We make parts and sub-assemblies for model helicopters, with tooling and bench assembly lines of our own.
Our gyro customers want a fast digital high-voltage tail servo in the standard size, and we need one that we can build ourselves.

1. Volume: 20,000 a year. Tooling must pay for itself at that number.
2. At 8.4 V: 0.71 N m at stall, and a running speed of 1,500°/s (60° in 0.04 s).
3. It must carry 0.24 N m lastingly, in surroundings from −10 to 60 °C.
4. Commanded travel of at least ±55°. A stall against the end of travel must not break anything.
5. No more than 1° of free play at the horn.
6. Our horns fit a 25-tooth spline, Ø5.9 mm, standing 4 mm clear, with an M3 screw. The push rod pulls up to 71 N on a 10 mm arm.
7. The body drops into a frame cut-out of 41 × 21 mm. It is held at four points on 48 × 10 mm, by rubber grommets in Ø4.5 mm holes that are open to the ends. Total height, output included: 45 mm at most.
8. Mass with lead: 65 g at most.
9. Supply of 6.0 to 8.4 V from the receiver, through a three-wire lead of at least 230 mm with a keyed JR plug of 2.54 mm pitch. The gyro sends pulses centred on 760 µs at 560 Hz.
10. It must stand helicopter vibration of 0.04 g²/Hz, and dust and grass. No waterproof rating is needed.
11. Crashes strip gears. A modeller must be able to change them with small screwdrivers and without soldering.
12. Made cost, tested and with its lead: 16 euros at most.

## Design

### What the tail asks of the drive

The output needs 0.71 N m at stall and 250 rpm running. A gyro reverses it all the time, so a light rotor matters as much as power. The rod's 71 N pulls sideways on the spline's tip. The lasting load is a third of stall, and its heat must leave a closed case.

The cut-out fixes the body at 40.5 × 20.5 mm. A motor of Ø17.4 × 18.1 mm fills that width and leaves 1.5 mm of wall on each side.

### Choices that set the layout

| Choice | Taken | Set aside, and why |
|---|---|---|
| Motor | brushed, coreless | An iron rotor of Ø12 × 12 mm has ½ × 10.6 g × (0.6 cm)² = 1.9 g cm²; the 2.5 g cup rotor has at most 2.5 × 0.745² = 1.4. A brushless motor needs six switches instead of four, and commutation, which add cost. |
| Reduction | four meshes | Three need 4.6 : 1 each. A 13-tooth pinion then drives 60 teeth, Ø24 mm at module 0.4, wider than the body. |
| Gear axes | two pins, gears folded back over the motor | In one row the centres alone take 9 + 9 + 9 + 11 = 38 mm of a 38.2 mm room. |
| Case | aluminium middle, plastic elsewhere | All plastic shuts the heat in. All aluminium doubles the roughly 10 g of plastic and brings the servo to 68 g. |
| Position sensor | potentiometer | A magnetic sensor does not wear, but adds a magnet and a chip to the cost. |

### Ninety-six to one above the motor

The ratio is (46/14)² × 33/12 × 42/13 = 95.9. At 8.4 V the motor gives 11.3 mN m and 24,700 rpm. At an assumed 90% a mesh, lead and bridge included, the output gets 11.3 × 95.9 × 0.656 = 0.71 N m and 258 rpm.

Root stress at stall is load / (width × module × 0.3):

| Mesh | Module | Wheel's width | Tooth load | Stress |
|---|---|---|---|---|
| 14 : 46 | 0.3 | 0.8 mm | 4.8 N | 67 MPa |
| 14 : 46 | 0.3 | 1.1 mm | 14.3 N | 145 MPa |
| 12 : 33 | 0.4 | 2.0 mm | 37 N | 154 MPa |
| 13 : 42 | 0.4 | 3.8 mm | 85 N | 186 MPa |

The lasting load brings the worst to about 63 MPa. 7075-T6 yields at about 500 MPa and endures about 160 MPa, of which hard anodising can take half. The sum leaves out the notch at the root, so the teeth's life is to be tested. Steel for all four, output gear included, would add about 7 g and use up the mass allowance. Pinions 1 to 3 turn more often than the wheels they drive and run on the pins, so they are case-hardened steel. Each pinion's own teeth, turned down, run on through a toothed hole in its wheel, so the teeth carry the torque and the press fit only holds the two together.

Gears 1 and 3 share the centre pin. Gear 2 turns above the motor, where the motor pinion is in the way. A dome in the deck therefore covers that pinion and holds gear 2's pin, and gear 2 is a bell over the dome. Two modules let two hobs cut every gear, which serves the cost aim.

### The output shaft under a push rod

Two MR106 bearings stand 6.65 mm apart. The rod acts 12.95 mm above the middle of the lower one, so the upper carries 71 × 12.95 / 6.65 = 138 N. The gear adds about 9 N. The lower one sees about 148 N at worst. The static rating is about 215 N.

The lower bearing is pressed into the gear and runs on a journal of the deck. That leaves the middle free for the potentiometer's shaft. A plastic clip in the gear grips the shaft's flats without play, yet lets it slide, so rod loads stay off the potentiometer.

A Ø1.5 mm steel pin, 6.4 mm from the axis, meets posts in the cover at ±90°. Stall puts 0.71 / 0.0064 = 111 N on it. With a 1.5 mm lever the pin bends at about 500 MPa, and hardened steel stands well over 1,000. At neutral the pin points away from the third wheel, so it never swings into it.

### Getting 4.5 W out

The lasting load draws 3.6 × 0.24 / 0.71 = 1.2 A. The winding has 7.4 / 3.15 = 2.35 Ω cold and about 3.1 Ω at 105 °C, which makes 4.5 W. The middle case wraps the motor in a cradle with a 0.05 mm gap, filled with heat-conducting paste. A thermistor under the motor lets the controller cut back.

### How the pieces are made

| Piece | Material | Process and what it asks |
|---|---|---|
| Top cover, gear deck, bottom cover | PA6-GF30 | moulded in two-plate moulds; draft, and every seat along the opening direction |
| Middle case | aluminium 6063-T6 | extruded, sawn, milled, anodised; one constant section |
| Wheels 1 to 3 | aluminium 7075-T6 | turned, broached, hobbed, hard-anodised; backlash allows for the coating |
| Output gear | aluminium 7075-T6 | turned, hobbed, broached, hard-anodised with spline and seats masked; a run-out groove under the spline |
| Pinions 1 to 3 | 16MnCr5 | turned, reamed, hobbed, case-hardened; the stub ground true to the bore |
| Motor pinion, pin bushes | brass C360 | turned; the pinion hobbed, the bushes knurled |
| Drive insert | acetal | moulded |
| Grommet | NBR | compression moulded |
| Control board | FR4 | two layers, placed and reflowed |
| Label, motor insulator | PET, card (fish paper) | die-cut |

Motor, potentiometer, bearings, dowel pins, screws and the lead with its plug are bought.

### Board and wires

The board lies on an insulating disc on the motor's back and is soldered to its tags. The grommet's foot presses the other end onto two ribs of the bottom cover. The lead's joints are potted as far as the grommet. Three short wires loop to the potentiometer, long enough to be soldered while the board is still outside the case.

### Bench order and gear change

The deck takes the potentiometer and the motor from below, then the middle case and the board. Pins and gears go in from above: gear 1, gear 2, output, then gear 3, whose wheel overlaps the output wheel. The upper bearing and the cover follow, with two top screws. The bottom cover and four 28 mm screws close the stack.

To change gears, the modeller undoes those six screws and lifts the cover. The moulded bearing seats are push fits and the clip lets go by hand.

### Verdict against the brief

| Need | Verdict |
|---|---|
| 20,000 a year | the processes suit the number; whether the tooling pays for itself is not costed and needs tool prices before release |
| 0.71 N m, 1,500°/s | 0.71 N m and 1,550°/s by calculation with a cold winding, but the torque has no margin and rests on the assumed 90% a mesh; to be tested. From rest the first 60° takes an estimated 0.06 s. |
| 0.24 N m lasting, to 60 °C | missed in still air at 60 °C, where the firmware, once written, is to cut back. In the rotor's wash the estimate is a 105 °C winding; to be tested. The cut-out leaves no room for fins or a thicker motor, and one long enough would break the 45 mm of height. Before release the buyer must say whether the servo has to carry this load at 60 °C with the rotor standing still; a yes means a new layout, which has to get the 4.5 W out with the winding 45 °C above the air instead of 80 °C, or make less heat. It is not drawn. |
| Travel ±55° | ±90° between stops; commands are to end at ±62°. The firmware is still to be written and tested. |
| Stall at the stop | pin met by calculation; posts, and a run into them at full speed, to be tested. In that run the rotor brings up to ½ × 1.4 g cm² × (2,590/s)² = 0.47 J. The output's teeth break at about 2.2 N m, so the gears would have to give about 25° to take it: the firmware must brake ahead of the posts, or they need a cushion, which is not in the model yet. A lasting stall puts 8.4 × 3.6 = 30 W in the 2.5 g rotor, about 30 °C a second and too fast for the thermistor, so the firmware must also limit its time. |
| Play of 1° | teeth alone 0.3°; about 0.7° estimated with bores and seats; to be tested |
| Horn and rod | met for the spline (25 teeth, Ø5.9 mm, 4 mm clear, M3) and the bearings (below 150 N, against 215 N); their moulded seats are to be tested at 60 °C |
| Frame and height | sizes met: 40.5 × 20.5 mm, 40.5 mm high, four open-ended Ø4.5 mm holes on 48 × 10 mm. The grommet stands out 4.8 mm, so the lead's end must go in first, tilted; to be tried in the frame. |
| 65 g | met: 58.4 g |
| Supply, lead | lead's length and plug's type met: 265 mm, JR; 3.6 A at stall against 5 A briefly allowed. In a reversal at full speed the supply's 8.4 V and the motor's own 8.2 V add up and would draw about 7 A for some milliseconds, too much for the plug. The firmware therefore lowers the bridge's voltage until the two make 10 V at most. Even at −10 °C, where the winding has about 2.03 Ω, that is 4.9 A. That current, the reversal time this costs and the voltage range are to be tested. The 10 V limit and the pulse handling wait for the firmware, which is still to be written. |
| Vibration, dust | to be tested; seams overlap and the grommet closes the lead's exit, but seams and output shaft are not sealed |
| Gear change | met for the output and the three gears on pins, whose spares come with their pressed-in parts fitted. The motor pinion is pressed on the motor's shaft and cannot be changed without soldering, but a crash strips the output wheel first: when that breaks at about 570 MPa, the pinion's teeth see 570 × 67 / 186 = 205 MPa, and their brass stands about 400 |
| 16 euros | not costed; parts, bench work and testing must be priced before a release. Moulded case pieces, the brushed motor, the potentiometer and two hobs serve it |

Two more weak spots remain. The gear axes must lie within 0.02 mm in moulded plastic, so the moulds are cut steel-safe and corrected, and first shots must prove it. Only about 0.64 mm of metal lies between the stop pin's hole and the tooth roots, which is why its press fit is light.

design.py (build123d, millimetres) builds the pieces and their assembly, and ends with product, the parts list, where each made piece names the folder of its shop programs. Its other words: bodies: what moves as one, the first standing still; joins: how the copies of a body hold; joints: a tree, each at 0 in the pose drawn; stops: copies that meet at the end of a range; couples: gears, screws, belts and cables; cables: drawn only; order: each copy with the way it comes from, and how far; show: about six seconds of the product at work; in_place: wound, tied or threaded where it sits; yearly: how many are made in a year; spec: the ratings, loads, sizes and flows of such a product; drives: what moves each axis; tools: tool points with their payload; tolerances: datums, sizes and fits that matter, by piece. Part 1 of 2:

FILE: design.py
"""The four case pieces and the board are drawn about the middle of the servo's footprint, the round pieces about their own axes."""
import functools
import math

from build123d import *


# Case: four layers and their seams
case_l, case_w, case_h, case_r = 40.5, 20.5, 36.5, 0.9
middle_z, deck_z, cover_z = 3.0, 16.4, 23.6
wall = 1.1  # plastic floors and roofs
draft, side_draft = 1.0, 3.0  # the textured faces lean in further
rim_t, recess_h, recess_r = 0.75, 0.8, 1.6  # a recess in each end of the aluminium case
spigot_play, spigot_h, lip_t = 0.1, recess_h, 0.8  # the plastic lips that enter it and seat on its floor
spigot_l, spigot_w = case_l - 2 * (rim_t + spigot_play), case_w - 2 * (rim_t + spigot_play)
room_l, room_w = spigot_l - 2 * lip_t, spigot_w - 2 * lip_t
lead_in, inside_r = 0.3, 0.3  # chamfer at seats, and fillet in the mouldings

# Axes
output_x, output_span = 10.1, 11.0
motor_span = 9.0
centre_x = output_x - output_span
motor_x = centre_x - motor_span
travel, end_point = 90, 62  # each way, to the stops and as far as a command reaches

# Top cover
ear_l, ear_z, ear_t, ear_r = 54.5, 26.0, 2.5, 2.3
mount_x, mount_y, mount_d, mount_slot, slot_r = 48.0, 10.0, 4.5, 2.2, 0.4  # standard servo mount, 48 x 10
ear_rib_x, ear_rib_w, ear_rib_h = 25.1, 1.4, 0.8
shoulder_z, shoulder_end_z, shoulder_bend_x, shoulder_bevel = 32.0, 30.4, -3.0, 1.5
roof_z, roof_w, platform_d, slope_x = 34.5, 18.4, 19.2, -15.1
panel_x, panel_w, panel_depth = -19.3, 16.0, 0.6
boss_d, boss_z, crown_d, shaft_hole_d = 13.0, 35.9, 11.3, 6.3
ribs, rib_reach, rib_w, rib_h = 6, 8.75, 1.1, 0.5
pin_boss_d = 4.7
frame_x, frame_l, frame_w, frame_h, frame_t, frame_depth = -7.65, 12.1, 17.4, 0.7, 0.6, 0.3
label_l, label_w, label_r, label_t = 10.0, 16.0, 1.2, 0.15
pry_l, pry_w, pry_h = 2.0, 0.6, 0.25  # notches at the corners of the seam
edge_r = 0.3
cover_room_l, cover_room_w = 38.2, 18.1
ceiling_z, ledge_z = roof_z - wall, shoulder_z - wall
post_t, post_y, buttress_l = 1.4, 5.3, 5.4  # travel stops, clear of the upper bearing's way in, each backed by a rib that takes the 111 N of a stall

# Screws
top_screw_x, top_screw_y, top_screw_z, top_well_d = 3.0, 8.0, 33.7, 3.8
top_head_d, head_h, head_r = 2.9, 1.3, 0.45
lobes_d, lobe_pitch_r, lobe_r, lobe_tip_r = 2.1, 1.1, 0.38, 0.08
cross_l, cross_w, drive_depth, tip_chamfer = 1.9, 0.45, 0.8, 0.2
small_screw_d, small_pitch, small_pilot_d, small_clear_d, small_boss_d = 1.6, 0.5, 1.3, 1.7, 3.2
top_screw_l, pot_screw_l = 14, 5
case_screw_x, case_screw_y, case_screw_z = 17.7, 7.7, 1.4
case_screw_d, case_screw_l, case_pitch, case_head_d = 2.0, 28, 0.6, 3.2
case_pilot_d, case_pilot_z, case_clear_d, case_well_d, corner_r = 1.6, 30.1, 2.2, 3.5, 1.8
motor_screw_l, motor_screw_pitch, motor_screw_head_d, motor_clear_d = 3, 0.35, 3.2, 1.8  # ISO 7045 M1.6

# Motor: 21800 rpm, 9.98 mN m and 3.15 A at 7.4 V
motor_d, motor_l, motor_z, motor_play = 17.4, 18.1, 21.3, 0.2  # motor_z is its front face
motor_shaft_d, motor_shaft_l, motor_pilot_d, motor_pilot_h = 1.5, 3.3, 6.0, 1.0
motor_bolt_circle, motor_thread_l, motor_tail_d, motor_tail_h = 12.0, 2.5, 5.0, 1.2
tag_y, tag_w, tag_t, tag_l = 6.0, 1.2, 0.3, 1.6
cup_d, cup_t, cup_l, air_gap = 15.6, 0.7, 12.0, 0.2  # the self-supporting winding
commutator_d, brush_room_d, brush_cap_t, can_r, shaft_play = 3.0, 4.0, 1.0, 0.4, 0.03

# Gearing: module, pinion's teeth, wheel's teeth, profile shift (plus on the pinion, minus on the wheel), and backlash as cut.
# The hard anodising gives 0.025 of that back, which leaves 0.045 of backlash in the fast meshes and 0.025 in the slow ones.
mesh_1 = (0.3, 14, 46, 0.3, 0.07)  # motor to gear 1
mesh_2 = (0.3, 14, 46, 0.3, 0.07)  # gear 1 to gear 2
mesh_3 = (0.4, 12, 33, 0.35, 0.05)  # gear 2 to gear 3
mesh_4 = (0.4, 13, 42, 0.3, 0.05)  # gear 3 to the output
pressure_angle, pinion_thinning = 20, 0.02  # the pinion's share of the backlash
pin_d, centre_pin_l, motor_pin_l, pin_play = 2.0, 12, 8, 0.3  # ground pins, shut in between deck and cover
running_d, seat_d = 2.02, 2.005  # the pinions' reamed bores, and the pins' seats (H7 on h6): about 0.7 degrees of play at the horn
bush_d, bush_h, bush_grip, deck_bush_z = 4.0, 1.3, 0.04, 22.0
motor_pinion_z, motor_pinion_h, press_grip = 22.9, 1.7, 0.02
thrust = 0.1  # a pinion stands proud of its wheel and takes the end load
end_float, gear_gap, output_gap = 0.2, 0.5, 0.4  # of each stack of gears, and the room between faces that pass each other
# Compound gears: the pinion's teeth run on, turned down to a stub, through the wheel's toothed hole
wheel_1_t, stub_1_d, hole_1_d, collar_1_d = 0.8, 4.4, 3.9, 3.5  # above its teeth pinion 1 is a plain collar, clear of the output wheel
wheel_2_t, pinion_2_z, stub_2_d, hole_2_d = 1.1, 28.0, 5.1, 4.4
bell_d, bell_bore = 10.4, 8.4  # gear 2 is a bell over the deck's dome
wheel_3_t, stub_3_d, hole_3_d, output_t = 2.0, 5.5, 4.8, 3.8
gear_1_z = deck_bush_z + bush_h
wheel_2_z = gear_1_z + thrust + wheel_1_t + gear_gap
gear_3_z = output_z = wheel_2_z + wheel_2_t + gear_gap
wheel_3_z = output_z + output_t + output_gap
gears_top_z = wheel_3_z + wheel_3_t + thrust
cover_bush_z = gears_top_z + end_float
pinion_1_h, pinion_2_h, pinion_3_h = gear_3_z - gear_1_z, gears_top_z - pinion_2_z, gears_top_z - gear_3_z
collar_1_h = gear_gap - thrust
bell_h = wheel_3_z - gear_gap - wheel_2_z
bell_web = wheel_2_z + bell_h - pinion_2_z - thrust
tooth_chamfer = 0.1

# Output gear
spline_z, spline_d, spline_teeth, spline_l = 40.5, 5.9, 25, 4.0  # standard 25T servo spline
spline_root_d, spline_land, spline_chamfer = 5.4, 0.1, 0.2  # straight-flanked V serrations
relief_d, relief_w = 5.3, 0.6  # the broach runs out in a groove under the teeth
horn_thread_d, horn_pitch, horn_core_d, horn_sink_d = 3.0, 0.5, 2.5, 3.7  # M3 for the horn's screw
horn_thread_l = 6.0
hub_d = 7.4
bearing_bore, bearing_d, bearing_w = 6, 10, 2.5  # two MR106
upper_bearing_z, ring_t, ring_relief, ball_play, end_play = 32.95, 0.5, 0.2, 0.04, 0.1
output_play = 0.15  # along the axis, between deck and cover
stop_radius, stop_pin_d, stop_pin_l = 6.4, 1.5, 6
stop_grip = 0.015  # a light press (H6 on h6), as the pin stands close to the teeth and to the bearing's seat
bearing_grip, seat_play = 0.012, 0.02  # the lower bearing is pressed in the gear; the moulded seats are push fits, for changing the gears
socket_l, socket_w, socket_r, socket_depth = 4.6, 4.2, 0.8, 3.6
socket_pilot_d, socket_pilot_depth = 4.3, 5.5  # a little over the flats; it runs on to the horn's thread as room for the broach's chips
# The insert's two springy jaws hold the potentiometer's flats with about 3 N each: no backlash, but the shaft slides and floats between them
insert_t, insert_grip, jaw_l, jaw_w, jaw_t, jaw_pad, jaw_pad_l, jaw_nip = 1.0, 0.06, 2.6, 3.0, 0.8, 0.15, 0.4, 0.045
output_h = spline_z - output_z
socket_z = bearing_w + ring_relief

# Gear deck
floor_z, skirt_draft = motor_z + wall, 0.5
dome_d, dome_z, dome_roof, dome_boss_d, wheel_play = 7.8, 26.0, 1.0, 3.8, 0.25
motor_pin_z = cover_bush_z + bush_h - end_float - motor_pin_l
tower_d = 7.1  # carries the lower bearing's journal
lip_h, lip_play = 0.8, 0.05  # the register of the top cover
crush_r, crush_nip = 0.4, 0.02  # six crush ribs on that lip centre the cover without play
gusset_angle, gusset_z, gusset_l = 50, 25.7, 9.6  # four ribs carry the tower's side load to the screw bosses

# Potentiometer
pot_l, pot_w, pot_h, pot_collar_d, pot_collar_h = 11.0, 9.5, 4.5, 5.0, 2.0
pot_shaft_d, pot_flats, pot_tip_room = 3.0, 1.8, 0.6  # its tip stays clear of the insert's back
lug_x, lug_pitch, lug_l, lug_w, lug_t = 4.5, 2.5, 2.0, 1.0, 0.4
pot_r, pot_floor, pot_play, collar_play = 0.6, 1.0, 0.1, 0.04
pot_screw_y, pot_ear_t, pot_boss_z = 6.4, 1.5, 25.8  # it is screwed flat to the deck by its two ears

# Middle case: an extrusion with a cradle for the motor
case_wall, cradle_t, cradle_play, channel_d, channel_slit, profile_r = 1.5, 1.3, 0.05, 2.4, 1.4, 0.4  # the cradle is milled to size
middle_h = deck_z - middle_z

# Bottom cover and board
bottom_t, bottom_draft, bottom_r = 0.8, 2.0, 0.4
board_t, board_w, board_end_x, board_play = 0.8, 16.6, 18.2, 0.3
insulator_d, insulator_t, insulator_hole_d = 17.0, 0.2, 1.6  # between the motor's back and the board, which lies flat on it
board_z = motor_z - motor_l - insulator_t - board_t
board_top_z = board_z + board_t
rest_x, rest_y = 17.0, 2.6  # the grommet presses the board's other end, bare of copper, onto two ribs
tag_hole_d, pot_hole_d = 1.4, 0.6
lead_pad_x, lead_pad_l, lead_pad_w = 13.4, 2.6, 1.1  # the lead lies flat on three pads that begin here
pot_pads = [(13.4, -3.8), (13.4, -5.4), (13.4, -7.0)]  # ground, wiper, 3.3 V
potting_x, potting_w, potting_h, potting_r = 13.1, 5.6, 2.7, 0.6  # over the joints and on to the grommet

# Lead, grommet and plug
wire_d, notch_h = 1.4, 2.7  # the notch squeezes the grommet's neck by a fifth of its walls, onto the lead
lead_z = middle_z + notch_h / 2
collar_l, collar_w, collar_h = 2.0, 8.4, 5.4
nose_l, neck_w, neck_h = 2.8, 5.8, 3.0
collar_r, neck_r, rubber_edge_r = 0.8, 0.5, 0.4
flange_t, flange_w, flange_h = 1.5, 7.6, 3.8  # inside the case; its foot bears on the board
flange_x = room_l / 2 - flange_t
pot_wire_d, loop_x, loop_r = 0.7, 3.0, 2.5
lead_l, plug_x, coil_quarters = 265, 47.5, 7
plug_l, plug_w, plug_h, plug_pitch = 14.0, 7.9, 2.6, 2.54  # JR servo plug
key_bevel, entry, contact, latch_window = 0.6, (4, 1.6, 1.6), (12, 0.9, 0.9), (3, 1.2, 0.6)

UP = (Align.CENTER, Align.CENTER, Align.MIN)
DOWN = (Align.CENTER, Align.CENTER, Align.MAX)
corners = [(i * case_screw_x, j * case_screw_y) for i in (-1, 1) for j in (-1, 1)]
top_screws = [(top_screw_x, j * top_screw_y) for j in (-1, 1)]
motor_screws = [(motor_x, j * motor_bolt_circle / 2) for j in (-1, 1)]
pot_screws = [(output_x, j * pot_screw_y) for j in (-1, 1)]


def level(z):
    return Plane.XY.offset(z)


def lean(height, angle):
    return height * math.tan(math.radians(angle))


def polar(radius, angle):
    return radius * math.cos(angle), radius * math.sin(angle)


def places(points, z):
    return [(x, y, z) for x, y in points]


def disc(d):
    with BuildSketch() as outline:
        Circle(d / 2)
    return outline.sketch


def slot(length, width):
    with BuildSketch() as outline:
        SlotOverall(length, width)
    return outline.sketch


def tile(length, width, radius):
    with BuildSketch() as outline:
        RectangleRounded(length, width, radius)
    return outline.sketch


def corner_pads(radius):
    """A pad round each case screw that runs out into its corner."""
    reach = 6
    with BuildSketch() as pads:
        with GridLocations(2 * (case_screw_x - radius) + reach, 2 * (case_screw_y - radius) + reach, 2, 2):
            RectangleRounded(reach, reach, radius)
    return pads.sketch


# ---------------------------------------------------------------- teeth

def pinion_of(mesh):
    return mesh[0], mesh[1], mesh[3], pinion_thinning


def wheel_of(mesh):
    return mesh[0], mesh[2], -mesh[3], round(mesh[4] - pinion_thinning, 3)


def tip_d(gear):
    module, teeth, shift, _ = gear
    return module * (teeth + 2 + 2 * shift)


@functools.cache
def toothed(gear, outer_d=None, root_d=None):
    """The outline of an involute gear, with a gap on +X."""
    module, teeth, shift, thinning = gear
    alpha = math.radians(pressure_angle)
    base = module * teeth / 2 * math.cos(alpha)
    tip = (outer_d or tip_d(gear)) / 2
    root = (root_d or module * (teeth - 2.5 + 2 * shift)) / 2
    foot = base if base > root + 0.02 else root
    pitch = 2 * math.pi / teeth

    def half(radius):
        roll = math.acos(min(base / radius, 1))
        thickness = math.pi / 2 + 2 * shift * math.tan(alpha) - thinning / module
        return thickness / teeth + math.tan(alpha) - alpha - math.tan(roll) + roll

    with BuildSketch() as outline:
        with BuildLine():
            for k in range(teeth):
                middle = (k + 0.5) * pitch
                for side in (-1, 1):
                    ThreePointArc(*(polar(r, middle + side * half(r)) for r in (foot, (foot + tip) / 2, tip)))
                    if foot > root:
                        Line(*(polar(r, middle + side * half(foot)) for r in (root, foot)))
                ThreePointArc(*(polar(tip, middle + side * half(tip)) for side in (-1, 0, 1)))
                ThreePointArc(*(polar(root, a) for a in (middle + half(foot), middle + pitch / 2, middle + pitch - half(foot))))
        make_face()
    return outline.sketch


def toothed_hole(mesh, stub_d, hole_d):
    return toothed(pinion_of(mesh), stub_d - 2 * press_grip, hole_d)


def mate_angle(teeth, other_teeth, other_angle, toward):
    """How far a gear is turned to mesh with another that lies in the direction `toward` from it."""
    return (toward + (other_teeth * (toward + 180 - other_angle) - 180) / teeth) % (360 / teeth)


gear_3_angle = mate_angle(mesh_4[1], mesh_4[2], 0, 0)
gear_2_angle = mate_angle(mesh_3[1], mesh_3[2], gear_3_angle, 0)
gear_1_angle = mate_angle(mesh_2[1], mesh_2[2], gear_2_angle, 180)
motor_angle = mate_angle(mesh_1[1], mesh_1[2], gear_1_angle, 0)


# ---------------------------------------------------------------- top cover

cover_foot_x = case_l / 2 - lean(ear_z - cover_z, side_draft)  # the end walls lean away under the ears
cover_top_x = case_l / 2 - lean(shoulder_end_z - ear_z, draft)


def cover_outside():
    """The lower body: an end view that leans in, cut to the side view with its falling shoulder."""
    top_y = case_w / 2 - lean(roof_z - cover_z, side_draft)
    with BuildPart() as body:
        with BuildSketch(Plane.YZ):
            Polygon((-case_w / 2, cover_z), (case_w / 2, cover_z), (top_y, roof_z), (-top_y, roof_z), align=None)
        extrude(amount=case_l, both=True)
        with BuildSketch(Plane.XZ):
            with BuildLine():
                Polyline((-cover_top_x, shoulder_end_z), (-case_l / 2, ear_z), (-cover_foot_x, cover_z), (cover_foot_x, cover_z), (case_l / 2, ear_z),
                         (cover_top_x, shoulder_end_z), (cover_top_x - shoulder_bevel, shoulder_z), (shoulder_bend_x, shoulder_z))
                TangentArc((shoulder_bend_x, shoulder_z), (-cover_top_x, shoulder_end_z), tangent=(-1, 0))
            make_face()
        extrude(amount=case_w, both=True, mode=Mode.INTERSECT)
        fillet([e for e in body.edges() if e.center().Z > shoulder_end_z - 0.01 and (abs(e.center().Y) > 1 or e.center().X < -case_l / 3)], edge_r / 2)
    return body.part


def cover_roof(inset=0.0):
    """The raised roof with its round platform and its slope; with an inset, the room under it."""
    base_z, top_z = ear_z + ear_t, roof_z - inset
    grow = lean(shoulder_z - base_z, side_draft)
    foot_x = -cover_top_x + edge_r
    with BuildPart() as roof:
        with BuildSketch(level(base_z)):
            with Locations((output_x, 0)):
                Rectangle(case_l, roof_w + 2 * (grow - inset), align=(Align.MAX, Align.CENTER))
                Circle(platform_d / 2 + grow - inset)
        extrude(amount=top_z - base_z, taper=side_draft)
        with BuildSketch(Plane.XZ):
            with Locations((inset * 0.9, -inset)):
                Polygon((foot_x, base_z), (case_l, base_z), (case_l, case_h), (slope_x, case_h), (slope_x, roof_z), (foot_x, shoulder_end_z), align=None)
        extrude(amount=case_w, both=True, mode=Mode.INTERSECT)
        fillet([e for e in roof.edges() if e.center().Z > shoulder_end_z + 1 - inset and (e.center().Z > top_z - 0.01 or e.center().X < slope_x)], edge_r)
    return roof.part


def raised(outline, z, height, radius):
    """A rib, pad or boss with draft and a rounded top edge."""
    with BuildPart() as pad:
        with BuildSketch(level(z)):
            add(outline)
        extrude(amount=height, taper=side_draft)
        fillet(pad.edges().group_by(Axis.Z)[-1], radius)
    return pad.part


@functools.cache
def cover_room():
    """The gear room, less what stands in it."""
    end_x, end_z = cover_room_l / 2, shoulder_end_z - wall
    top_x = end_x - lean(end_z - cover_z, draft)
    top_y = cover_room_w / 2 - lean(ledge_z - cover_z, draft)
    with BuildPart() as room:
        with BuildSketch(Plane.YZ):
            Polygon((-cover_room_w / 2, cover_z), (cover_room_w / 2, cover_z), (top_y, ledge_z), (-top_y, ledge_z), align=None)
        extrude(amount=case_l, both=True)
        with BuildSketch(Plane.XZ):
            with BuildLine():
                Polyline((-top_x, end_z), (-end_x, cover_z), (end_x, cover_z), (end_x - lean(shoulder_end_z - cover_z, draft), shoulder_end_z),
                         (cover_top_x - shoulder_bevel, ledge_z), (shoulder_bend_x, ledge_z))
                TangentArc((shoulder_bend_x, ledge_z), (-top_x, end_z), tangent=(-1, 0))
            make_face()
        extrude(amount=case_w, both=True, mode=Mode.INTERSECT)
        add(cover_roof(wall))
        # bosses of the case screws and tubes of the top screws
        with BuildSketch(level(ceiling_z)):
            add(corner_pads(corner_r + lean(ceiling_z - cover_z, draft)))
            with Locations(*top_screws):
                Circle(small_boss_d / 2 + lean(ceiling_z - cover_z, draft))
        extrude(amount=cover_z - ceiling_z, taper=draft, mode=Mode.SUBTRACT)
        with Locations(*places(top_screws, top_screw_z - lip_t)):
            Cylinder(top_well_d / 2 + lip_t, wall, align=UP, mode=Mode.SUBTRACT)
        # bosses of the pin bushes, ring of the bearing, travel stops
        with Locations((centre_x, 0, cover_bush_z + thrust), (motor_x, 0, cover_bush_z + thrust)):
            Cylinder(bush_d / 2 + lip_t, bush_h, align=UP, mode=Mode.SUBTRACT)
        with Locations((output_x, 0, upper_bearing_z)):
            Cylinder(bearing_d / 2 + wall, wall, align=UP, mode=Mode.SUBTRACT)
        with BuildSketch(level(ledge_z)):
            with Locations(*((output_x - (stop_pin_d + post_t) / 2, j * (post_y + case_w / 2) / 2) for j in (-1, 1))):
                Rectangle(post_t, case_w / 2 - post_y)
            with Locations(*((output_x - stop_pin_d / 2, j * stop_radius) for j in (-1, 1))):
                Rectangle(buttress_l, wall, align=(Align.MAX, Align.CENTER))
        extrude(amount=ceiling_z - ledge_z, mode=Mode.SUBTRACT)
        # wheel 1 passes the tubes
        with Locations((centre_x, 0, cover_z)):
            Cylinder(tip_d(wheel_of(mesh_1)) / 2 + lead_in, wheel_2_z + lead_in - cover_z, align=UP)
        # seats and holes
        with Locations(*places(corners, cover_z)):
            Cylinder(case_pilot_d / 2, case_pilot_z - cover_z, align=UP)
            Cone(case_pilot_d / 2 + lead_in, case_pilot_d / 2, lead_in, align=UP)
        with Locations((centre_x, 0, cover_bush_z), (motor_x, 0, cover_bush_z)):
            Cylinder((bush_d - bush_grip) / 2, bush_h, align=UP)
        with Locations((centre_x, 0, cover_bush_z + thrust), (motor_x, 0, cover_bush_z + thrust)):
            Cone((bush_d - bush_grip + lead_in) / 2, (bush_d - bush_grip) / 2, lead_in, align=UP)
        with Locations((centre_x, 0, cover_bush_z)):
            Cylinder(pin_d / 2 + end_play, deck_bush_z + centre_pin_l + pin_play - cover_bush_z, align=UP)
        pocket_r, pocket_h = (bearing_d + seat_play) / 2, bearing_w + output_play
        with Locations((output_x, 0, upper_bearing_z)):
            Cylinder(pocket_r, pocket_h, align=UP)
            Cone(pocket_r + lead_in, pocket_r, lead_in, align=UP)
            Cylinder(bearing_d / 2 - ring_t, pocket_h + end_play, align=UP)
            Cylinder(shaft_hole_d / 2, case_h - upper_bearing_z, align=UP)
    return room.part


@functools.cache
def make_top_cover():
    ear_top_z = ear_z + ear_t
    mounts = [(i * mount_x / 2, j * mount_y / 2) for i in (-1, 1) for j in (-1, 1)]
    with BuildPart() as cover:
        # ears, with slotted holes and a rib each
        with BuildSketch(level(ear_z)):
            RectangleRounded(ear_l, case_w - 2 * lean(ear_z - cover_z, side_draft), ear_r)
        extrude(amount=ear_t, taper=side_draft)
        with BuildSketch(level(ear_top_z)):
            for x, y in mounts:
                with Locations(Location((x, y), 0 if x > 0 else 180)):
                    Circle(mount_d / 2 + lean(ear_t, draft))
                    Rectangle(mount_d, mount_slot + 2 * lean(ear_t, draft), align=(Align.MIN, Align.CENTER))
        extrude(amount=-ear_t, taper=draft, mode=Mode.SUBTRACT)
        fillet([e for e in cover.edges() if ear_z + 1 < e.center().Z < ear_top_z - 1 and abs(e.center().X) > ear_l / 2 - slot_r and abs(e.center().Y) < mount_y / 2 + mount_d / 2], slot_r)
        chamfer(cover.edges().group_by(Axis.Z)[-1], edge_r / 2)
        add(raised(slot(2 * ear_rib_x, ear_rib_w), ear_top_z, ear_rib_h, edge_r))
        add(cover_outside())
        add(cover_roof())
        # sunk panel in the slope
        panel_z = shoulder_end_z + (roof_z - shoulder_end_z) * (panel_x + cover_top_x - edge_r) / (slope_x + cover_top_x - edge_r) - panel_depth
        with BuildSketch(Plane.XZ):
            Polygon((panel_x, panel_z), (slope_x, roof_z - edge_r / 2), (slope_x + edge_r, case_h), (panel_x - edge_r, case_h), align=None)
        extrude(amount=panel_w / 2, both=True, mode=Mode.SUBTRACT)
        # stepped bearing boss with its ribs, and the boss over the centre pin
        with Locations((output_x, 0)):
            add(raised(disc(boss_d), roof_z, boss_z - roof_z, edge_r))
            add(raised(disc(crown_d), boss_z, case_h - boss_z, edge_r))
            with PolarLocations(0, ribs // 2, 0, 180):
                add(raised(slot(2 * rib_reach, rib_w), roof_z, rib_h, edge_r / 2))
        with Locations((centre_x, 0)):
            add(raised(disc(pin_boss_d), roof_z, rib_h, edge_r / 2))
        with Locations((centre_x + output_span / 4, 0)):
            add(raised(slot(output_span / 2, rib_w), roof_z, rib_h, edge_r / 2))
        # label frame
        with Locations((frame_x, 0)):
            add(raised(tile(frame_l, frame_w, frame_t), roof_z, frame_h, edge_r / 2))
        with BuildSketch(level(roof_z + frame_h)):
            with Locations((frame_x, 0)):
                RectangleRounded(frame_l - 2 * frame_t, frame_w - 2 * frame_t, frame_t)
        extrude(amount=-frame_depth, taper=side_draft, mode=Mode.SUBTRACT)
        # seats of the top screws, open to the sides
        with Locations(*places(top_screws, ledge_z)):
            Cone(top_well_d / 2 - 0.1, top_well_d / 2 - 0.15, top_screw_z - ledge_z, align=UP)
        with Locations(*places(top_screws, top_screw_z)):
            Cone(top_well_d / 2 - 0.05, top_well_d / 2 + 0.05, rib_h + roof_z - top_screw_z, align=UP, mode=Mode.SUBTRACT)
        with Locations(*places(top_screws, cover_z)):
            Cone(small_clear_d / 2, small_clear_d / 2 + lean(top_screw_z - cover_z, skirt_draft), top_screw_z - cover_z, align=UP, mode=Mode.SUBTRACT)
        add(cover_room(), mode=Mode.SUBTRACT)
    return cover.part


def make_label():
    with BuildPart() as label:
        with BuildSketch():
            RectangleRounded(label_l, label_w, label_r)
        extrude(amount=label_t)
    return label.part


# ---------------------------------------------------------------- gear deck

@functools.cache
def deck_room():
    """The room under the deck's floor, with the holes that open into it."""
    foot_z, boss_foot_z = deck_z - spigot_h, motor_z - pot_h
    with BuildPart() as room:
        with BuildSketch(level(foot_z)):
            Rectangle(room_l, room_w)
        extrude(amount=motor_z - foot_z, taper=draft)
        fillet(room.edges().group_by(Axis.Z)[-1], inside_r)
        with BuildSketch(level(motor_z)):
            add(corner_pads(corner_r + lean(motor_z - foot_z, draft)))
        extrude(amount=foot_z - motor_z, taper=draft, mode=Mode.SUBTRACT)
        with Locations((motor_x, 0, foot_z)):
            Cone(motor_d / 2 + motor_play, motor_d / 2 + motor_play - lean(motor_z - foot_z, draft), motor_z - foot_z, align=UP)
        # bosses of the top screws, tied to the side walls
        with BuildSketch(level(motor_z)):
            for x, y in top_screws:
                with Locations((x, y + math.copysign(small_boss_d / 2, y))):
                    SlotCenterToCenter(small_boss_d, small_boss_d, rotation=90)
        extrude(amount=boss_foot_z - motor_z, taper=draft, mode=Mode.SUBTRACT)
        # two ribs clock the potentiometer for its screws
        with BuildSketch(level(motor_z)):
            with Locations((output_x, 0)):
                with GridLocations(pot_l + lip_t + 2 * pot_play, 0, 2, 1):
                    Rectangle(lip_t, pot_w / 2)
        extrude(amount=-pot_collar_h, mode=Mode.SUBTRACT)
        with Locations(*places(pot_screws, motor_z)):
            Cylinder(small_pilot_d / 2, pot_screw_l - pot_ear_t + small_pitch, align=UP)
            Cone(small_pilot_d / 2 + lead_in, small_pilot_d / 2, lead_in, align=UP)
        with Locations(*places(top_screws, boss_foot_z)):
            Cylinder(small_pilot_d / 2, cover_z - boss_foot_z, align=UP)
        with Locations(*places(corners, foot_z)):
            Cylinder(case_clear_d / 2, cover_z - foot_z, align=UP)
        with Locations(*places(motor_screws, motor_z)):
            Cylinder(motor_clear_d / 2, wall, align=UP)
        pilot_r, collar_seat_r = (motor_pilot_d + seat_play) / 2, (pot_collar_d + collar_play) / 2
        with Locations((motor_x, 0, motor_z)):
            Cylinder(pilot_r, wall, align=UP)
            Cone(pilot_r + lead_in, pilot_r, lead_in, align=UP)
        bore_h = dome_z - dome_roof - floor_z
        with Locations((motor_x, 0, floor_z)):
            Cone(pilot_r, pilot_r - lean(bore_h, side_draft), bore_h, align=UP)
        with Locations((output_x, 0, motor_z)):
            Cylinder(collar_seat_r, pot_collar_h + end_play, align=UP)
            Cone(collar_seat_r + lead_in, collar_seat_r, lead_in, align=UP)
            Cylinder(pot_shaft_d / 2 + lead_in, output_z + bearing_w - end_play - motor_z, align=UP)
    return room.part


def deck_tray(length, width):
    """The gears lie in it."""
    with BuildPart() as tray:
        with BuildSketch(level(cover_z)):
            Rectangle(length, width)
        extrude(amount=floor_z - cover_z, taper=draft)
        fillet(tray.edges().group_by(Axis.Z)[0], inside_r)
        with BuildSketch(level(cover_z)):
            add(corner_pads(corner_r))
            with Locations(*top_screws):
                Circle(small_boss_d / 2)
        extrude(amount=floor_z - cover_z, taper=-draft, mode=Mode.SUBTRACT)
    return tray.part


def tower_gussets():
    """They fall from the tower to just under the seam."""
    low_z = cover_z - 2 * thrust
    with BuildPart() as gussets:
        with BuildSketch(level(floor_z)):
            for angle in (gusset_angle, -gusset_angle):
                Rectangle(2 * gusset_l, lip_t + 2 * lean(gusset_z - floor_z, draft), angle)
        extrude(amount=gusset_z - floor_z, taper=draft)
        with BuildSketch(Plane.XZ):
            Polygon((0, floor_z), (gusset_l, floor_z), (gusset_l, low_z), (gusset_l - wall, low_z), (tower_d / 2, gusset_z), (0, gusset_z), align=None)
        revolve(axis=Axis.Z, mode=Mode.INTERSECT)
    return gussets.part


def pot_bosses():
    """The bosses of the potentiometer's screws, tied to the tower and joined to the side walls."""
    wall_y = cover_room_w / 2 - lip_t / 2
    with BuildPart() as bosses:
        with BuildSketch(level(pot_boss_z)):
            with GridLocations(0, 2 * pot_screw_y, 1, 2):
                Circle(small_boss_d / 2)
        extrude(amount=floor_z - pot_boss_z, taper=-draft)
        with BuildSketch(level(cover_z + lip_h / 2)):
            Rectangle(lip_t, 2 * pot_screw_y)
            with GridLocations(0, wall_y + pot_screw_y, 1, 2):
                Rectangle(small_boss_d - lead_in, wall_y - pot_screw_y)
        extrude(amount=floor_z - cover_z - lip_h / 2, taper=-draft)
    return bosses.part


def deck_dome():
    """The dome over the motor pinion: it holds gear 2's pin and is cut back where wheel 1 reaches in."""
    with BuildPart() as dome:
        with Locations((motor_x, 0, floor_z)):
            Cone(dome_d / 2, dome_d / 2 - lean(dome_z - floor_z, draft), dome_z - floor_z, align=UP)
        fillet(dome.edges().group_by(Axis.Z)[-1], 2 * edge_r)
        with Locations((motor_x, 0, dome_z)):
            Cone(dome_boss_d / 2, dome_boss_d / 2 - lean(pinion_2_z - dome_z, draft), pinion_2_z - dome_z, align=UP)
        with Locations((centre_x, 0, floor_z)):
            reach = tip_d(wheel_of(mesh_1)) / 2 + wheel_play
            Cone(reach, reach + lean(pinion_2_z - floor_z, skirt_draft), pinion_2_z - floor_z, align=UP, mode=Mode.SUBTRACT)
        with Locations((motor_x, 0, pinion_2_z)):
            Cylinder(seat_d / 2, pinion_2_z - motor_pin_z, align=DOWN, mode=Mode.SUBTRACT)
            Cone(seat_d / 2, (seat_d + lead_in) / 2, lead_in, align=DOWN, mode=Mode.SUBTRACT)
    return dome.part


@functools.cache
def make_gear_deck():
    lip_l, lip_w = cover_room_l - 2 * lip_play, cover_room_w - 2 * lip_play
    with BuildPart() as deck:
        with BuildSketch(level(deck_z)):
            RectangleRounded(case_l, case_w, case_r)
        extrude(amount=cover_z - deck_z, taper=skirt_draft)
        # spigot into the middle case and lip into the top cover
        with BuildSketch(level(deck_z)):
            RectangleRounded(spigot_l, spigot_w, recess_r)
        extrude(amount=-spigot_h, taper=side_draft)
        with BuildSketch(level(cover_z)):
            Rectangle(lip_l, lip_w)
            Rectangle(lip_l - 2 * lip_t, lip_w - 2 * lip_t, mode=Mode.SUBTRACT)
            add(corner_pads(corner_r + lead_in), mode=Mode.SUBTRACT)
            with Locations(*top_screws):
                Rectangle(small_boss_d + 2 * lead_in, small_boss_d, mode=Mode.SUBTRACT)
        extrude(amount=lip_h, taper=side_draft)
        crush_x, crush_y = (side / 2 + crush_nip - crush_r for side in (cover_room_l, cover_room_w))
        with Locations(*places([(i * crush_x, 0) for i in (-1, 1)] + [(x, j * crush_y) for x in (motor_x, output_x) for j in (-1, 1)], cover_z)):
            Cone(crush_r, crush_r - lean(lip_h - lead_in, side_draft), lip_h - lead_in, align=UP)
        add(deck_tray(lip_l - 2 * lip_t, lip_w - 2 * lip_t), mode=Mode.SUBTRACT)
        # wheel 1 passes the top screws' bosses
        with Locations((centre_x, 0, gear_1_z - lead_in)):
            Cylinder(tip_d(wheel_of(mesh_1)) / 2 + lead_in, wall, align=UP, mode=Mode.SUBTRACT)
        # pry notches
        with Locations((0, 0, cover_z)):
            with GridLocations(case_l - pry_l, case_w - pry_w, 2, 2):
                Box(pry_l, pry_w, pry_h, align=DOWN, mode=Mode.SUBTRACT)
        add(deck_dome())
        # seat of the centre pin's bush
        with Locations((centre_x, 0, floor_z)):
            Cone(bush_d / 2 + wall, bush_d / 2 + lip_t, gear_1_z - 2 * thrust - floor_z, align=UP)
        with Locations((centre_x, 0, deck_bush_z)):
            Cylinder((bush_d - bush_grip) / 2, bush_h, align=UP, mode=Mode.SUBTRACT)
        with Locations((centre_x, 0, gear_1_z - 2 * thrust)):
            Cone((bush_d - bush_grip) / 2, (bush_d - bush_grip + lead_in) / 2, lead_in, align=DOWN, mode=Mode.SUBTRACT)
        # tower with the shoulder and journal of the lower bearing
        journal_r, journal_z = (bearing_bore - seat_play) / 2, output_z + bearing_w - end_play
        with BuildSketch(Plane.XZ):
            with Locations((output_x, 0)):
                Polygon((0, floor_z), (tower_d / 2, floor_z), (tower_d / 2 - lean(output_z - floor_z, draft), output_z),
                        (journal_r, output_z), (journal_r, journal_z - lead_in), (journal_r - lead_in / 2, journal_z), (0, journal_z), align=None)
        revolve(axis=Axis((output_x, 0, 0), (0, 0, 1)))
        with Locations((output_x, 0)):
            add([tower_gussets(), pot_bosses()])
        add(deck_room(), mode=Mode.SUBTRACT)
    return deck.part


# ---------------------------------------------------------------- middle case, bottom cover

@functools.cache
def case_profile(cradle_stock=0.0):
    """The extrusion: a cradle for the motor, a room for the electrics and four open screw channels."""
    inner_l, inner_w, cradle_r = case_l - 2 * case_wall, case_w - 2 * case_wall, motor_d / 2 + cradle_play
    with BuildSketch() as electrics:
        with Locations((inner_l / 2, 0)):
            Rectangle(inner_l / 2 - motor_x, inner_w, align=(Align.MAX, Align.CENTER))
        with Locations((motor_x, 0)):
            Circle(cradle_r + cradle_t, mode=Mode.SUBTRACT)
        add(corner_pads(channel_d / 2 + wall), mode=Mode.SUBTRACT)
        for x, y in corners[2:]:
            with Locations(Location((x, y), math.copysign(135, -y))):
                Circle(channel_d / 2)
                Rectangle(channel_d + wall, channel_slit, align=(Align.MIN, Align.CENTER))
        fillet([v for v in electrics.vertices() if math.hypot(v.X - case_screw_x, abs(v.Y) - case_screw_y) < channel_d / 2 + 0.01 or v.X < 0], profile_r)
    with BuildSketch() as cradle:
        with Locations((motor_x, 0)):
            Circle(cradle_r - cradle_stock)
        with Locations((-inner_l / 2, 0)):
            Rectangle(channel_d - profile_r, 2 * case_screw_y, align=(Align.MIN, Align.CENTER))
        with Locations(*corners[:2]):
            Circle(channel_d / 2)
        fillet([v for v in cradle.vertices() if -case_screw_x < v.X < motor_x - 1 and abs(v.Y) < case_screw_y - channel_d / 2], profile_r)
    with BuildSketch() as profile:
        RectangleRounded(case_l, case_w, case_r)
        add([electrics.sketch, cradle.sketch], mode=Mode.SUBTRACT)
    return profile.sketch


def make_middle_case():
    with BuildPart() as case:
        with BuildSketch(level(middle_z)):
            add(case_profile())
        extrude(amount=middle_h)
        with BuildSketch(level(middle_z), level(deck_z - recess_h)):
            RectangleRounded(case_l - 2 * rim_t, case_w - 2 * rim_t, recess_r)
        extrude(amount=recess_h, mode=Mode.SUBTRACT)
        with Locations((case_l / 2, 0, middle_z)):
            Box(3 * case_wall, neck_w, notch_h, align=UP, mode=Mode.SUBTRACT)  # the grommet's notch
    return case.part


@functools.cache
def bottom_room():
    """The tray under the board, with the screw holes."""
    top_z = middle_z + spigot_h
    with BuildPart() as room:
        with BuildSketch(level(top_z)):
            Rectangle(room_l, room_w)
            add(corner_pads(case_well_d / 2 + rim_t), mode=Mode.SUBTRACT)
        extrude(amount=bottom_t - top_z, taper=draft)
        fillet(room.edges().group_by(Axis.Z)[0], inside_r)
        with Locations((motor_x, 0, top_z)):
            Cylinder(motor_d / 2 + motor_play, top_z - board_z - lead_in, align=DOWN)
            Cylinder(board_w / 2 + board_play, top_z - board_z + motor_play, align=DOWN)
        with Locations((case_l / 2, 0, middle_z)):
            Box(3 * case_wall, flange_w + 2 * lead_in, spigot_h, align=UP)
        with Locations((rest_x, rest_y, 0), (rest_x, -rest_y, 0)):
            Box(case_l / 2 - rest_x, lip_t, board_z, align=(Align.MIN, Align.CENTER, Align.MIN), mode=Mode.SUBTRACT)
        with Locations(*places(corners, case_screw_z)):
            Cylinder(case_clear_d / 2, top_z - case_screw_z, align=UP)
    return room.part


@functools.cache
def make_bottom_cover():
    with BuildPart() as cover:
        with BuildSketch(level(middle_z)):
            RectangleRounded(case_l, case_w, case_r)
        extrude(amount=-middle_z, taper=bottom_draft)
        fillet(cover.edges().group_by(Axis.Z)[0], bottom_r)
        with BuildSketch(level(middle_z)):
            RectangleRounded(spigot_l, spigot_w, recess_r)
        extrude(amount=spigot_h, taper=side_draft)
        with Locations(*corners):
            Cone(case_well_d / 2, case_well_d / 2 - lean(case_screw_z, draft), case_screw_z, align=UP, mode=Mode.SUBTRACT)
        add(bottom_room(), mode=Mode.SUBTRACT)
    return cover.part


# ---------------------------------------------------------------- gears

def pinion_blank(mesh, height, bore_d, stub_d=None, stub_l=0, stub_on_top=False, collar_d=None, collar_h=0):
    """A pinion: the turned blank, cut to its teeth."""
    tip_r, bore_r, c = tip_d(pinion_of(mesh)) / 2 + 0.01, bore_d / 2, tooth_chamfer
    foot = [(stub_d / 2 - c, 0), (stub_d / 2, c), (stub_d / 2, stub_l), (tip_r, stub_l)] if stub_d else [(tip_r - c, 0), (tip_r, c)]
    collar = [(collar_d / 2, height - collar_h), (collar_d / 2, height)] if collar_d else []
    profile = [(bore_r, c), (bore_r + c, 0), *foot, (tip_r, height - collar_h - c), (tip_r - c, height - collar_h), *collar, (bore_r + c, height), (bore_r, height - c)]
    with BuildPart() as pinion:
        with BuildSketch(Plane.XZ):
            Polygon(*([(r, height - z) for r, z in reversed(profile)] if stub_on_top else profile), align=None)
        revolve(axis=Axis.Z)
        extrude(toothed(pinion_of(mesh)), amount=height, dir=(0, 0, 1), mode=Mode.INTERSECT)
    return pinion.part


def make_motor_pinion():
    return pinion_blank(mesh_1, motor_pinion_h, motor_shaft_d - press_grip)


def make_pinion_1():
    return pinion_blank(mesh_2, pinion_1_h, running_d, stub_1_d, wheel_1_t + thrust, collar_d=collar_1_d, collar_h=collar_1_h)


def make_pinion_2():
    return pinion_blank(mesh_3, pinion_2_h, running_d, stub_2_d, bell_web + thrust)


def make_pinion_3():
    return pinion_blank(mesh_4, pinion_3_h, running_d, stub_3_d, wheel_3_t + thrust, stub_on_top=True)


def make_wheel_1():
    with BuildPart() as wheel:
        extrude(toothed(wheel_of(mesh_1)), amount=wheel_1_t, dir=(0, 0, 1))
        extrude(toothed_hole(mesh_2, stub_1_d, hole_1_d), amount=wheel_1_t, dir=(0, 0, 1), mode=Mode.SUBTRACT)
    return wheel.part


def make_wheel_2():
    with BuildPart() as wheel:
        extrude(toothed(wheel_of(mesh_2)), amount=wheel_2_t, dir=(0, 0, 1))
        Cylinder(bell_d / 2, bell_h, align=UP)
        Cylinder(bell_bore / 2, bell_h - bell_web, align=UP, mode=Mode.SUBTRACT)
        extrude(toothed_hole(mesh_3, stub_2_d, hole_2_d), amount=bell_h, dir=(0, 0, 1), mode=Mode.SUBTRACT)
    return wheel.part


def make_wheel_3():
    with BuildPart() as wheel:
        extrude(toothed(wheel_of(mesh_3)), amount=wheel_3_t, dir=(0, 0, 1))
        extrude(toothed_hole(mesh_4, stub_3_d, hole_3_d), amount=wheel_3_t, dir=(0, 0, 1), mode=Mode.SUBTRACT)
    return wheel.part


seat_z, spline_foot_z = upper_bearing_z - output_z, output_h - spline_l
# the shaft's outline, radius and height, from its tip down to the wheel
shaft_outline = [(spline_d / 2 - spline_chamfer, output_h), (spline_d / 2, output_h - spline_chamfer), (spline_d / 2, spline_foot_z), (relief_d / 2, spline_foot_z),
                 (relief_d / 2, spline_foot_z - relief_w), (bearing_bore / 2 - spline_chamfer, spline_foot_z - relief_w), (bearing_bore / 2, spline_foot_z - relief_w - lead_in),
                 (bearing_bore / 2, seat_z), (bearing_bore / 2 + ring_t, seat_z), (hub_d / 2, seat_z - lead_in), (hub_d / 2, output_t)]


def spline_section():
    """The 25T serration, with a groove on +X."""
    pitch, corners = 2 * math.pi / spline_teeth, []
    for k in range(spline_teeth):
        for d, middle in ((spline_root_d, k * pitch), (spline_d, (k + 0.5) * pitch)):
            corners += [polar(d / 2, middle + side * spline_land / d) for side in (-1, 1)]
    with BuildSketch() as section:
        Polygon(*corners, align=None)
    return section.sketch


@functools.cache
def make_output_gear():
    seat_r = (bearing_d - bearing_grip) / 2
    with BuildPart() as gear:
        with BuildSketch(Plane.XZ):
            Polygon((0, output_t), *reversed(shaft_outline), (0, output_h), align=None)
        revolve(axis=Axis.Z)
        with BuildSketch(level(spline_foot_z)):
            Circle(hub_d / 2)
            add(spline_section(), mode=Mode.SUBTRACT)
        extrude(amount=spline_l, mode=Mode.SUBTRACT)
        extrude(toothed(wheel_of(mesh_4)), amount=output_t, dir=(0, 0, 1))
        with Locations((0, 0, output_h)):
            CounterSinkHole(horn_thread_d / 2, horn_sink_d / 2, horn_thread_l, 90)
            Hole(horn_core_d / 2, output_h)
        # seat of the lower bearing, socket of the insert and hole of the stop pin
        Cylinder(seat_r, bearing_w, align=UP, mode=Mode.SUBTRACT)
        Cone(seat_r + lead_in / 2, seat_r, lead_in, align=UP, mode=Mode.SUBTRACT)
        Cylinder(bearing_d / 2 - ring_t, socket_z, align=UP, mode=Mode.SUBTRACT)
        Cylinder(socket_pilot_d / 2, socket_z + socket_pilot_depth, align=UP, mode=Mode.SUBTRACT)
        with BuildSketch(level(socket_z)):
            RectangleRounded(socket_l, socket_w, socket_r)
        extrude(amount=socket_depth, mode=Mode.SUBTRACT)
        with Locations((stop_radius, 0, output_t)):
            Hole((stop_pin_d - stop_grip) / 2, output_t)
    return gear.part


def make_drive_insert():
    """A clip: its back is pressed into the gear's socket, and two jaws hang from it onto the potentiometer's flats."""
    pad_y = pot_flats / 2 - jaw_nip
    jaw_y, pad_z = pad_y + jaw_pad, lead_in + jaw_pad_l
    with BuildPart() as insert:
        with BuildSketch(level(jaw_l)):
            RectangleRounded(socket_l + insert_grip, socket_w + insert_grip, socket_r + insert_grip / 2)
        extrude(amount=insert_t)
        chamfer(insert.edges().group_by(Axis.Z)[-1], lead_in)
        with BuildSketch(Plane.YZ):
            Polygon((pad_y + lead_in, 0), (jaw_y + jaw_t, 0), (jaw_y + jaw_t, jaw_l), (jaw_y - jaw_pad, jaw_l), (jaw_y, jaw_l - jaw_pad),
                    (jaw_y, pad_z + lead_in), (pad_y, pad_z), (pad_y, lead_in), align=None)
            mirror(about=Plane.YZ)
        extrude(amount=jaw_w / 2, both=True)
    return insert.part


def make_pin_bush():
    """Knurled outside, and alike at both ends."""
    with BuildPart() as bush:
        Cylinder(bush_d / 2, bush_h, align=UP)
        chamfer(bush.edges().filter_by(GeomType.CIRCLE), 2 * tooth_chamfer)
        Hole(seat_d / 2)
        chamfer(bush.edges().filter_by(GeomType.CIRCLE).group_by(SortBy.RADIUS)[0], lead_in)
    return bush.part


# ---------------------------------------------------------------- grommet and board

@functools.cache
def make_grommet():
    """Drawn along X from the case's outer face, about the middle wire."""
    groove_l = (case_l - room_l) / 2
    with BuildPart() as grommet:
        with BuildSketch(Plane.YZ):
            RectangleRounded(collar_w, collar_h, collar_r)
        extrude(amount=collar_l)
        fillet(grommet.edges().group_by(Axis.X)[-1], rubber_edge_r)
        with BuildSketch(Plane.YZ.offset(-groove_l)):
            RectangleRounded(neck_w, neck_h, neck_r)
        extrude(amount=groove_l + collar_l + nose_l)
        fillet(grommet.edges().group_by(Axis.X)[-1], rubber_edge_r)
        with BuildSketch(Plane.YZ.offset(-groove_l)):
            with Locations((0, (flange_h - neck_h) / 2)):
                RectangleRounded(flange_w, flange_h, neck_r)
        extrude(amount=-flange_t)
        with BuildSketch(Plane.YZ):
            SlotOverall(3 * wire_d, wire_d)
        extrude(amount=collar_l + nose_l, both=True, mode=Mode.SUBTRACT)
    return grommet.part


@functools.cache
def board_outline():
    with BuildSketch() as outline:
        with Locations((motor_x, 0)):
            Circle(board_w / 2)
            Rectangle(board_end_x - motor_x, board_w, align=(Align.MIN, Align.CENTER))
            Circle(motor_tail_d / 2 + motor_play, mode=Mode.SUBTRACT)
        with BuildSketch(mode=Mode.SUBTRACT):
            add(corner_pads(case_well_d / 2 + rim_t + board_play))
            Rectangle(case_l, case_w, align=(Align.MIN, Align.CENTER), mode=Mode.INTERSECT)
    return outline.sketch


def make_control_board():
    """The bare board."""
    with BuildPart() as board:
        extrude(board_outline(), amount=board_t, dir=(0, 0, 1))
        for points, d in (([(motor_x, tag_y), (motor_x, -tag_y)], tag_hole_d), (pot_pads, pot_hole_d)):
            with Locations(*points):
                Hole(d / 2)
    return board.part


def make_motor_insulator():
    """Self-adhesive fish paper on the motor's back."""
    with BuildPart() as insulator:
        Cylinder(insulator_d / 2, insulator_t, align=UP)
        Hole(motor_tail_d / 2 + motor_play)
        with GridLocations(0, 2 * tag_y, 1, 2):
            Hole(insulator_hole_d / 2)
    return insulator.part

# ---------------------------------------------------------------- bought parts

cup_top_z = -motor_thread_l - 2 * air_gap
cup_foot_z = cup_top_z - cup_l


def make_motor_can():
    """Can, magnet and brush cap, from the front face down."""
    bore_r, magnet_r, shaft_r = cup_d / 2 + air_gap, cup_d / 2 - cup_t - air_gap, motor_shaft_d / 2 + shaft_play
    front_z, magnet_z, cap_z = cup_top_z + air_gap, cup_foot_z + cup_t + air_gap, cup_foot_z - air_gap
    with BuildPart() as can:
        Cylinder(motor_d / 2, motor_l, align=DOWN)
        fillet(can.edges().filter_by(GeomType.CIRCLE), can_r)
        Cylinder(motor_pilot_d / 2, motor_pilot_h, align=UP)
        with Locations((0, 0, -motor_l)):
            Cylinder(motor_tail_d / 2, motor_tail_h, align=DOWN)
            with GridLocations(0, 2 * tag_y, 1, 2):
                Box(tag_w, tag_t, tag_l, align=DOWN)
        with BuildSketch(Plane.XZ):
            Polygon((0, brush_cap_t - motor_l), (brush_room_d / 2, brush_cap_t - motor_l), (brush_room_d / 2, cap_z), (bore_r, cap_z), (bore_r, front_z),
                    (magnet_r, front_z), (magnet_r, magnet_z), (shaft_r, magnet_z), (shaft_r, motor_pilot_h), (0, motor_pilot_h), align=None)
        revolve(axis=Axis.Z, mode=Mode.SUBTRACT)
        with GridLocations(0, motor_bolt_circle, 1, 2):
            Hole(small_screw_d / 2, motor_thread_l)
    return can.part


def make_motor_rotor():
    """Shaft, cup winding and commutator."""
    with BuildPart() as rotor:
        with Locations((0, 0, cup_foot_z)):
            Cylinder(cup_d / 2, cup_l, align=UP)
            Cylinder(commutator_d / 2, motor_l + cup_foot_z - brush_cap_t - air_gap, align=DOWN)
        with Locations((0, 0, cup_foot_z + cup_t)):
            Cylinder(cup_d / 2 - cup_t, cup_l, align=UP, mode=Mode.SUBTRACT)
            Cylinder(motor_shaft_d / 2, motor_shaft_l - cup_foot_z - cup_t, align=UP)
        chamfer(rotor.edges().group_by(Axis.Z)[-1], lead_in / 2)
    return rotor.part


def make_potentiometer():
    """From its seat on the deck down."""
    with BuildPart() as pot:
        with BuildSketch():
            RectangleRounded(pot_l, pot_w, pot_r)
        extrude(amount=-pot_h)
        with BuildSketch():
            SlotCenterToCenter(2 * pot_screw_y, small_boss_d, rotation=90)
            with GridLocations(0, 2 * pot_screw_y, 1, 2):
                Circle(small_clear_d / 2, mode=Mode.SUBTRACT)
        extrude(amount=-pot_ear_t)
        Cylinder(pot_collar_d / 2, pot_collar_h, align=UP)
        with Locations((lug_x, 0, -pot_h)):
            with GridLocations(0, lug_pitch, 1, 3):
                Box(lug_t, lug_w, lug_l, align=DOWN)
        with Locations((0, 0, pot_collar_h)):
            Hole(pot_shaft_d / 2 + shaft_play, pot_collar_h + pot_h - pot_floor)
    return pot.part


def make_potentiometer_shaft():
    """With two flats at its tip."""
    flats_z = output_z + socket_z - motor_z
    with BuildPart() as shaft:
        with Locations((0, 0, pot_floor - pot_h)):
            Cylinder(pot_shaft_d / 2, flats_z + socket_depth - insert_t - pot_tip_room + pot_h - pot_floor, align=UP)
        chamfer(shaft.edges().group_by(Axis.Z)[-1], lead_in)
        with Locations((0, 0, flats_z - lead_in)):
            with GridLocations(0, pot_flats + 1, 1, 2):
                Box(pot_shaft_d, 1, socket_depth + 1, align=UP, mode=Mode.SUBTRACT)
    return shaft.part


def bearing_ring(outer):
    """One ring of a ball bearing; the outer one carries the balls and their cage."""
    bore_r, outer_r, width = bearing_bore / 2, bearing_d / 2, bearing_w
    with BuildPart() as ring:
        Cylinder(outer_r if outer else bore_r + ring_t, width, align=UP)
        Hole(outer_r - ring_t if outer else bore_r)
        chamfer(ring.edges().filter_by(GeomType.CIRCLE).group_by(SortBy.RADIUS)[-1 if outer else 0], lead_in / 2)
        if outer:
            with Locations((0, 0, width / 2)):
                Cylinder(outer_r - ring_t, width - 2 * ring_relief)
                Hole(bore_r + ring_t + ball_play)
    return ring.part


def make_upper_bearing_inner():
    return bearing_ring(False)


def make_upper_bearing_outer():
    return bearing_ring(True)


def make_lower_bearing_inner():
    return bearing_ring(False)


def make_lower_bearing_outer():
    return bearing_ring(True)


def dowel(d, length):
    with BuildPart() as pin:
        Cylinder(d / 2, length, align=UP)
        chamfer(pin.edges().filter_by(GeomType.CIRCLE), tip_chamfer)
    return pin.part


def make_centre_pin():
    return dowel(pin_d, centre_pin_l)


def make_gear_pin():
    return dowel(pin_d, motor_pin_l)


def make_stop_pin():
    return dowel(stop_pin_d, stop_pin_l)


def pan_screw(d, length, head_d, six_lobe=False):
    with BuildPart() as screw:
        Cylinder(head_d / 2, head_h, align=UP)
        fillet(screw.edges().group_by(Axis.Z)[-1], head_r)
        Cylinder(d / 2, length, align=DOWN)
        chamfer(screw.edges().group_by(Axis.Z)[0], tip_chamfer)
        with BuildSketch(level(head_h)) as drive:
            if six_lobe:
                Circle(lobes_d / 2)
                with PolarLocations(lobe_pitch_r, 6, 30):
                    Circle(lobe_r, mode=Mode.SUBTRACT)
                fillet(drive.vertices(), lobe_tip_r)
            else:
                Rectangle(cross_l, cross_w)
                Rectangle(cross_w, cross_l)
        extrude(amount=-drive_depth, mode=Mode.SUBTRACT)
    return screw.part


def make_top_screw():
    return pan_screw(small_screw_d, top_screw_l, top_head_d, six_lobe=True)


def make_case_screw():
    return pan_screw(case_screw_d, case_screw_l, case_head_d)


def make_motor_screw():
    return pan_screw(small_screw_d, motor_screw_l, motor_screw_head_d)


def make_potentiometer_screw():
    return pan_screw(small_screw_d, pot_screw_l, top_head_d)


def make_potting():
    """Compound over the lead's solder joints and round its wires, up to the grommet."""
    length, rise = flange_x - potting_x, lead_z - board_top_z
    with BuildPart() as blob:
        Box(length, potting_w, potting_h, align=(Align.MIN, Align.CENTER, Align.MIN))
        fillet([e for e in blob.edges() if e.center().Z > 0.1 and e.center().X < length - 0.1], potting_r)
        with BuildSketch(Plane.XZ):
            start_x = lead_pad_x - potting_x
            Polygon((start_x, 0), (length, 0), (length, rise + wire_d / 2), (length - wire_d, rise + wire_d / 2), (start_x, wire_d), align=None)
        extrude(amount=1.5 * wire_d, both=True, mode=Mode.SUBTRACT)
    return blob.part


def make_plug():
    """Three sockets; two bevelled edges key it. The wires enter at x = 0."""
    with BuildPart() as plug:
        Box(plug_l, plug_w, plug_h, align=(Align.MIN, Align.CENTER, Align.MIN))
        chamfer(plug.edges().filter_by(Axis.X).group_by(Axis.Z)[-1], key_bevel)
        with Locations((0, 0, plug_h / 2)):
            with GridLocations(0, plug_pitch, 1, 3):
                Box(*entry, mode=Mode.SUBTRACT)
        with Locations((plug_l, 0, plug_h / 2)):
            with GridLocations(0, plug_pitch, 1, 3):
                Box(*contact, mode=Mode.SUBTRACT)
        with Locations((plug_l / 2 - 1, 0, plug_h)):
            with GridLocations(0, plug_pitch, 1, 3):
                Box(*latch_window, mode=Mode.SUBTRACT)
    return plug.part


# ---------------------------------------------------------------- assembly

plug_y = plug_l / 2
coil_r = (lead_l + plug_y + lead_pad_x - plug_x) / (2 + coil_quarters * math.pi / 2)
coil_x = plug_x + coil_r
FLIP = (180, 0, 0)

if __name__ == "__main__":
    bush, top_screw, case_screw = make_pin_bush(), make_top_screw(), make_case_screw()
    motor_screw, pot_screw = make_motor_screw(), make_potentiometer_screw()
    assembly = Compound(children=[
        Location() * make_middle_case(),  # Middle case-1
        Location() * make_gear_deck(),  # Gear deck-1
        Location() * make_top_cover(),  # Top cover-1
        Location() * make_bottom_cover(),  # Bottom cover-1
        Location((frame_x, 0, roof_z + frame_h - frame_depth)) * make_label(),  # Label-1
        Location((motor_x, 0, motor_z)) * make_motor_can(),  # Motor stator-1
        Location((motor_x, 0, motor_z)) * make_motor_rotor(),  # Motor rotor-1
        Location((motor_x, 0, motor_pinion_z), motor_angle) * make_motor_pinion(),  # Motor pinion-1
        Location((centre_x, 0, gear_1_z), gear_1_angle) * make_pinion_1(),  # First pinion-1
        Location((centre_x, 0, gear_1_z + thrust), gear_1_angle) * make_wheel_1(),  # First wheel-1
        Location((motor_x, 0, pinion_2_z), gear_2_angle) * make_pinion_2(),  # Second pinion-1
        Location((motor_x, 0, wheel_2_z), gear_2_angle) * make_wheel_2(),  # Second wheel-1
        Location((centre_x, 0, gear_3_z), gear_3_angle) * make_pinion_3(),  # Third pinion-1
        Location((centre_x, 0, wheel_3_z), gear_3_angle) * make_wheel_3(),  # Third wheel-1
        Location((output_x, 0, output_z)) * make_output_gear(),  # Output gear-1
        Location((output_x + stop_radius, 0, output_z)) * make_stop_pin(),  # Stop pin-1
        Location((output_x, 0, output_z + socket_z + socket_depth - insert_t - jaw_l)) * make_drive_insert(),  # Drive insert-1
        Location((output_x, 0, output_z)) * make_lower_bearing_inner(),  # Lower bearing inner ring-1
        Location((output_x, 0, output_z)) * make_lower_bearing_outer(),  # Lower bearing outer ring-1
        Location((output_x, 0, upper_bearing_z)) * make_upper_bearing_inner(),  # Upper bearing inner ring-1
        Location((output_x, 0, upper_bearing_z)) * make_upper_bearing_outer(),  # Upper bearing outer ring-1
        Location((centre_x, 0, deck_bush_z)) * make_centre_pin(),  # Centre pin-1
        Location((motor_x, 0, motor_pin_z)) * make_gear_pin(),  # Gear pin-1
        Location((centre_x, 0, deck_bush_z)) * bush,  # Pin bush-1
        *[Location((x, 0, cover_bush_z)) * bush for x in (centre_x, motor_x)],  # Pin bush
        Location((output_x, 0, motor_z)) * make_potentiometer(),  # Potentiometer-1
        Location((output_x, 0, motor_z)) * make_potentiometer_shaft(),  # Potentiometer shaft-1
        Location((0, 0, board_z)) * make_control_board(),  # Control board-1
        Location((motor_x, 0, board_top_z)) * make_motor_insulator(),  # Motor insulator-1
        Location((potting_x, 0, board_top_z)) * make_potting(),  # Potting-1
        Location((case_l / 2, 0, lead_z)) * make_grommet(),  # Grommet-1
        Location((plug_x, plug_y, 0), -90) * make_plug(),  # Plug-1
        *[Location(p) * top_screw for p in places(top_screws, top_screw_z)],  # Top screw
        *[Location(p, FLIP) * case_screw for p in places(corners, case_screw_z)],  # Case screw
        *[Location(p) * motor_screw for p in places(motor_screws, floor_z)],  # Motor screw
        *[Location(p, FLIP) * pot_screw for p in places(pot_screws, motor_z - pot_ear_t)],  # Potentiometer screw
    ])
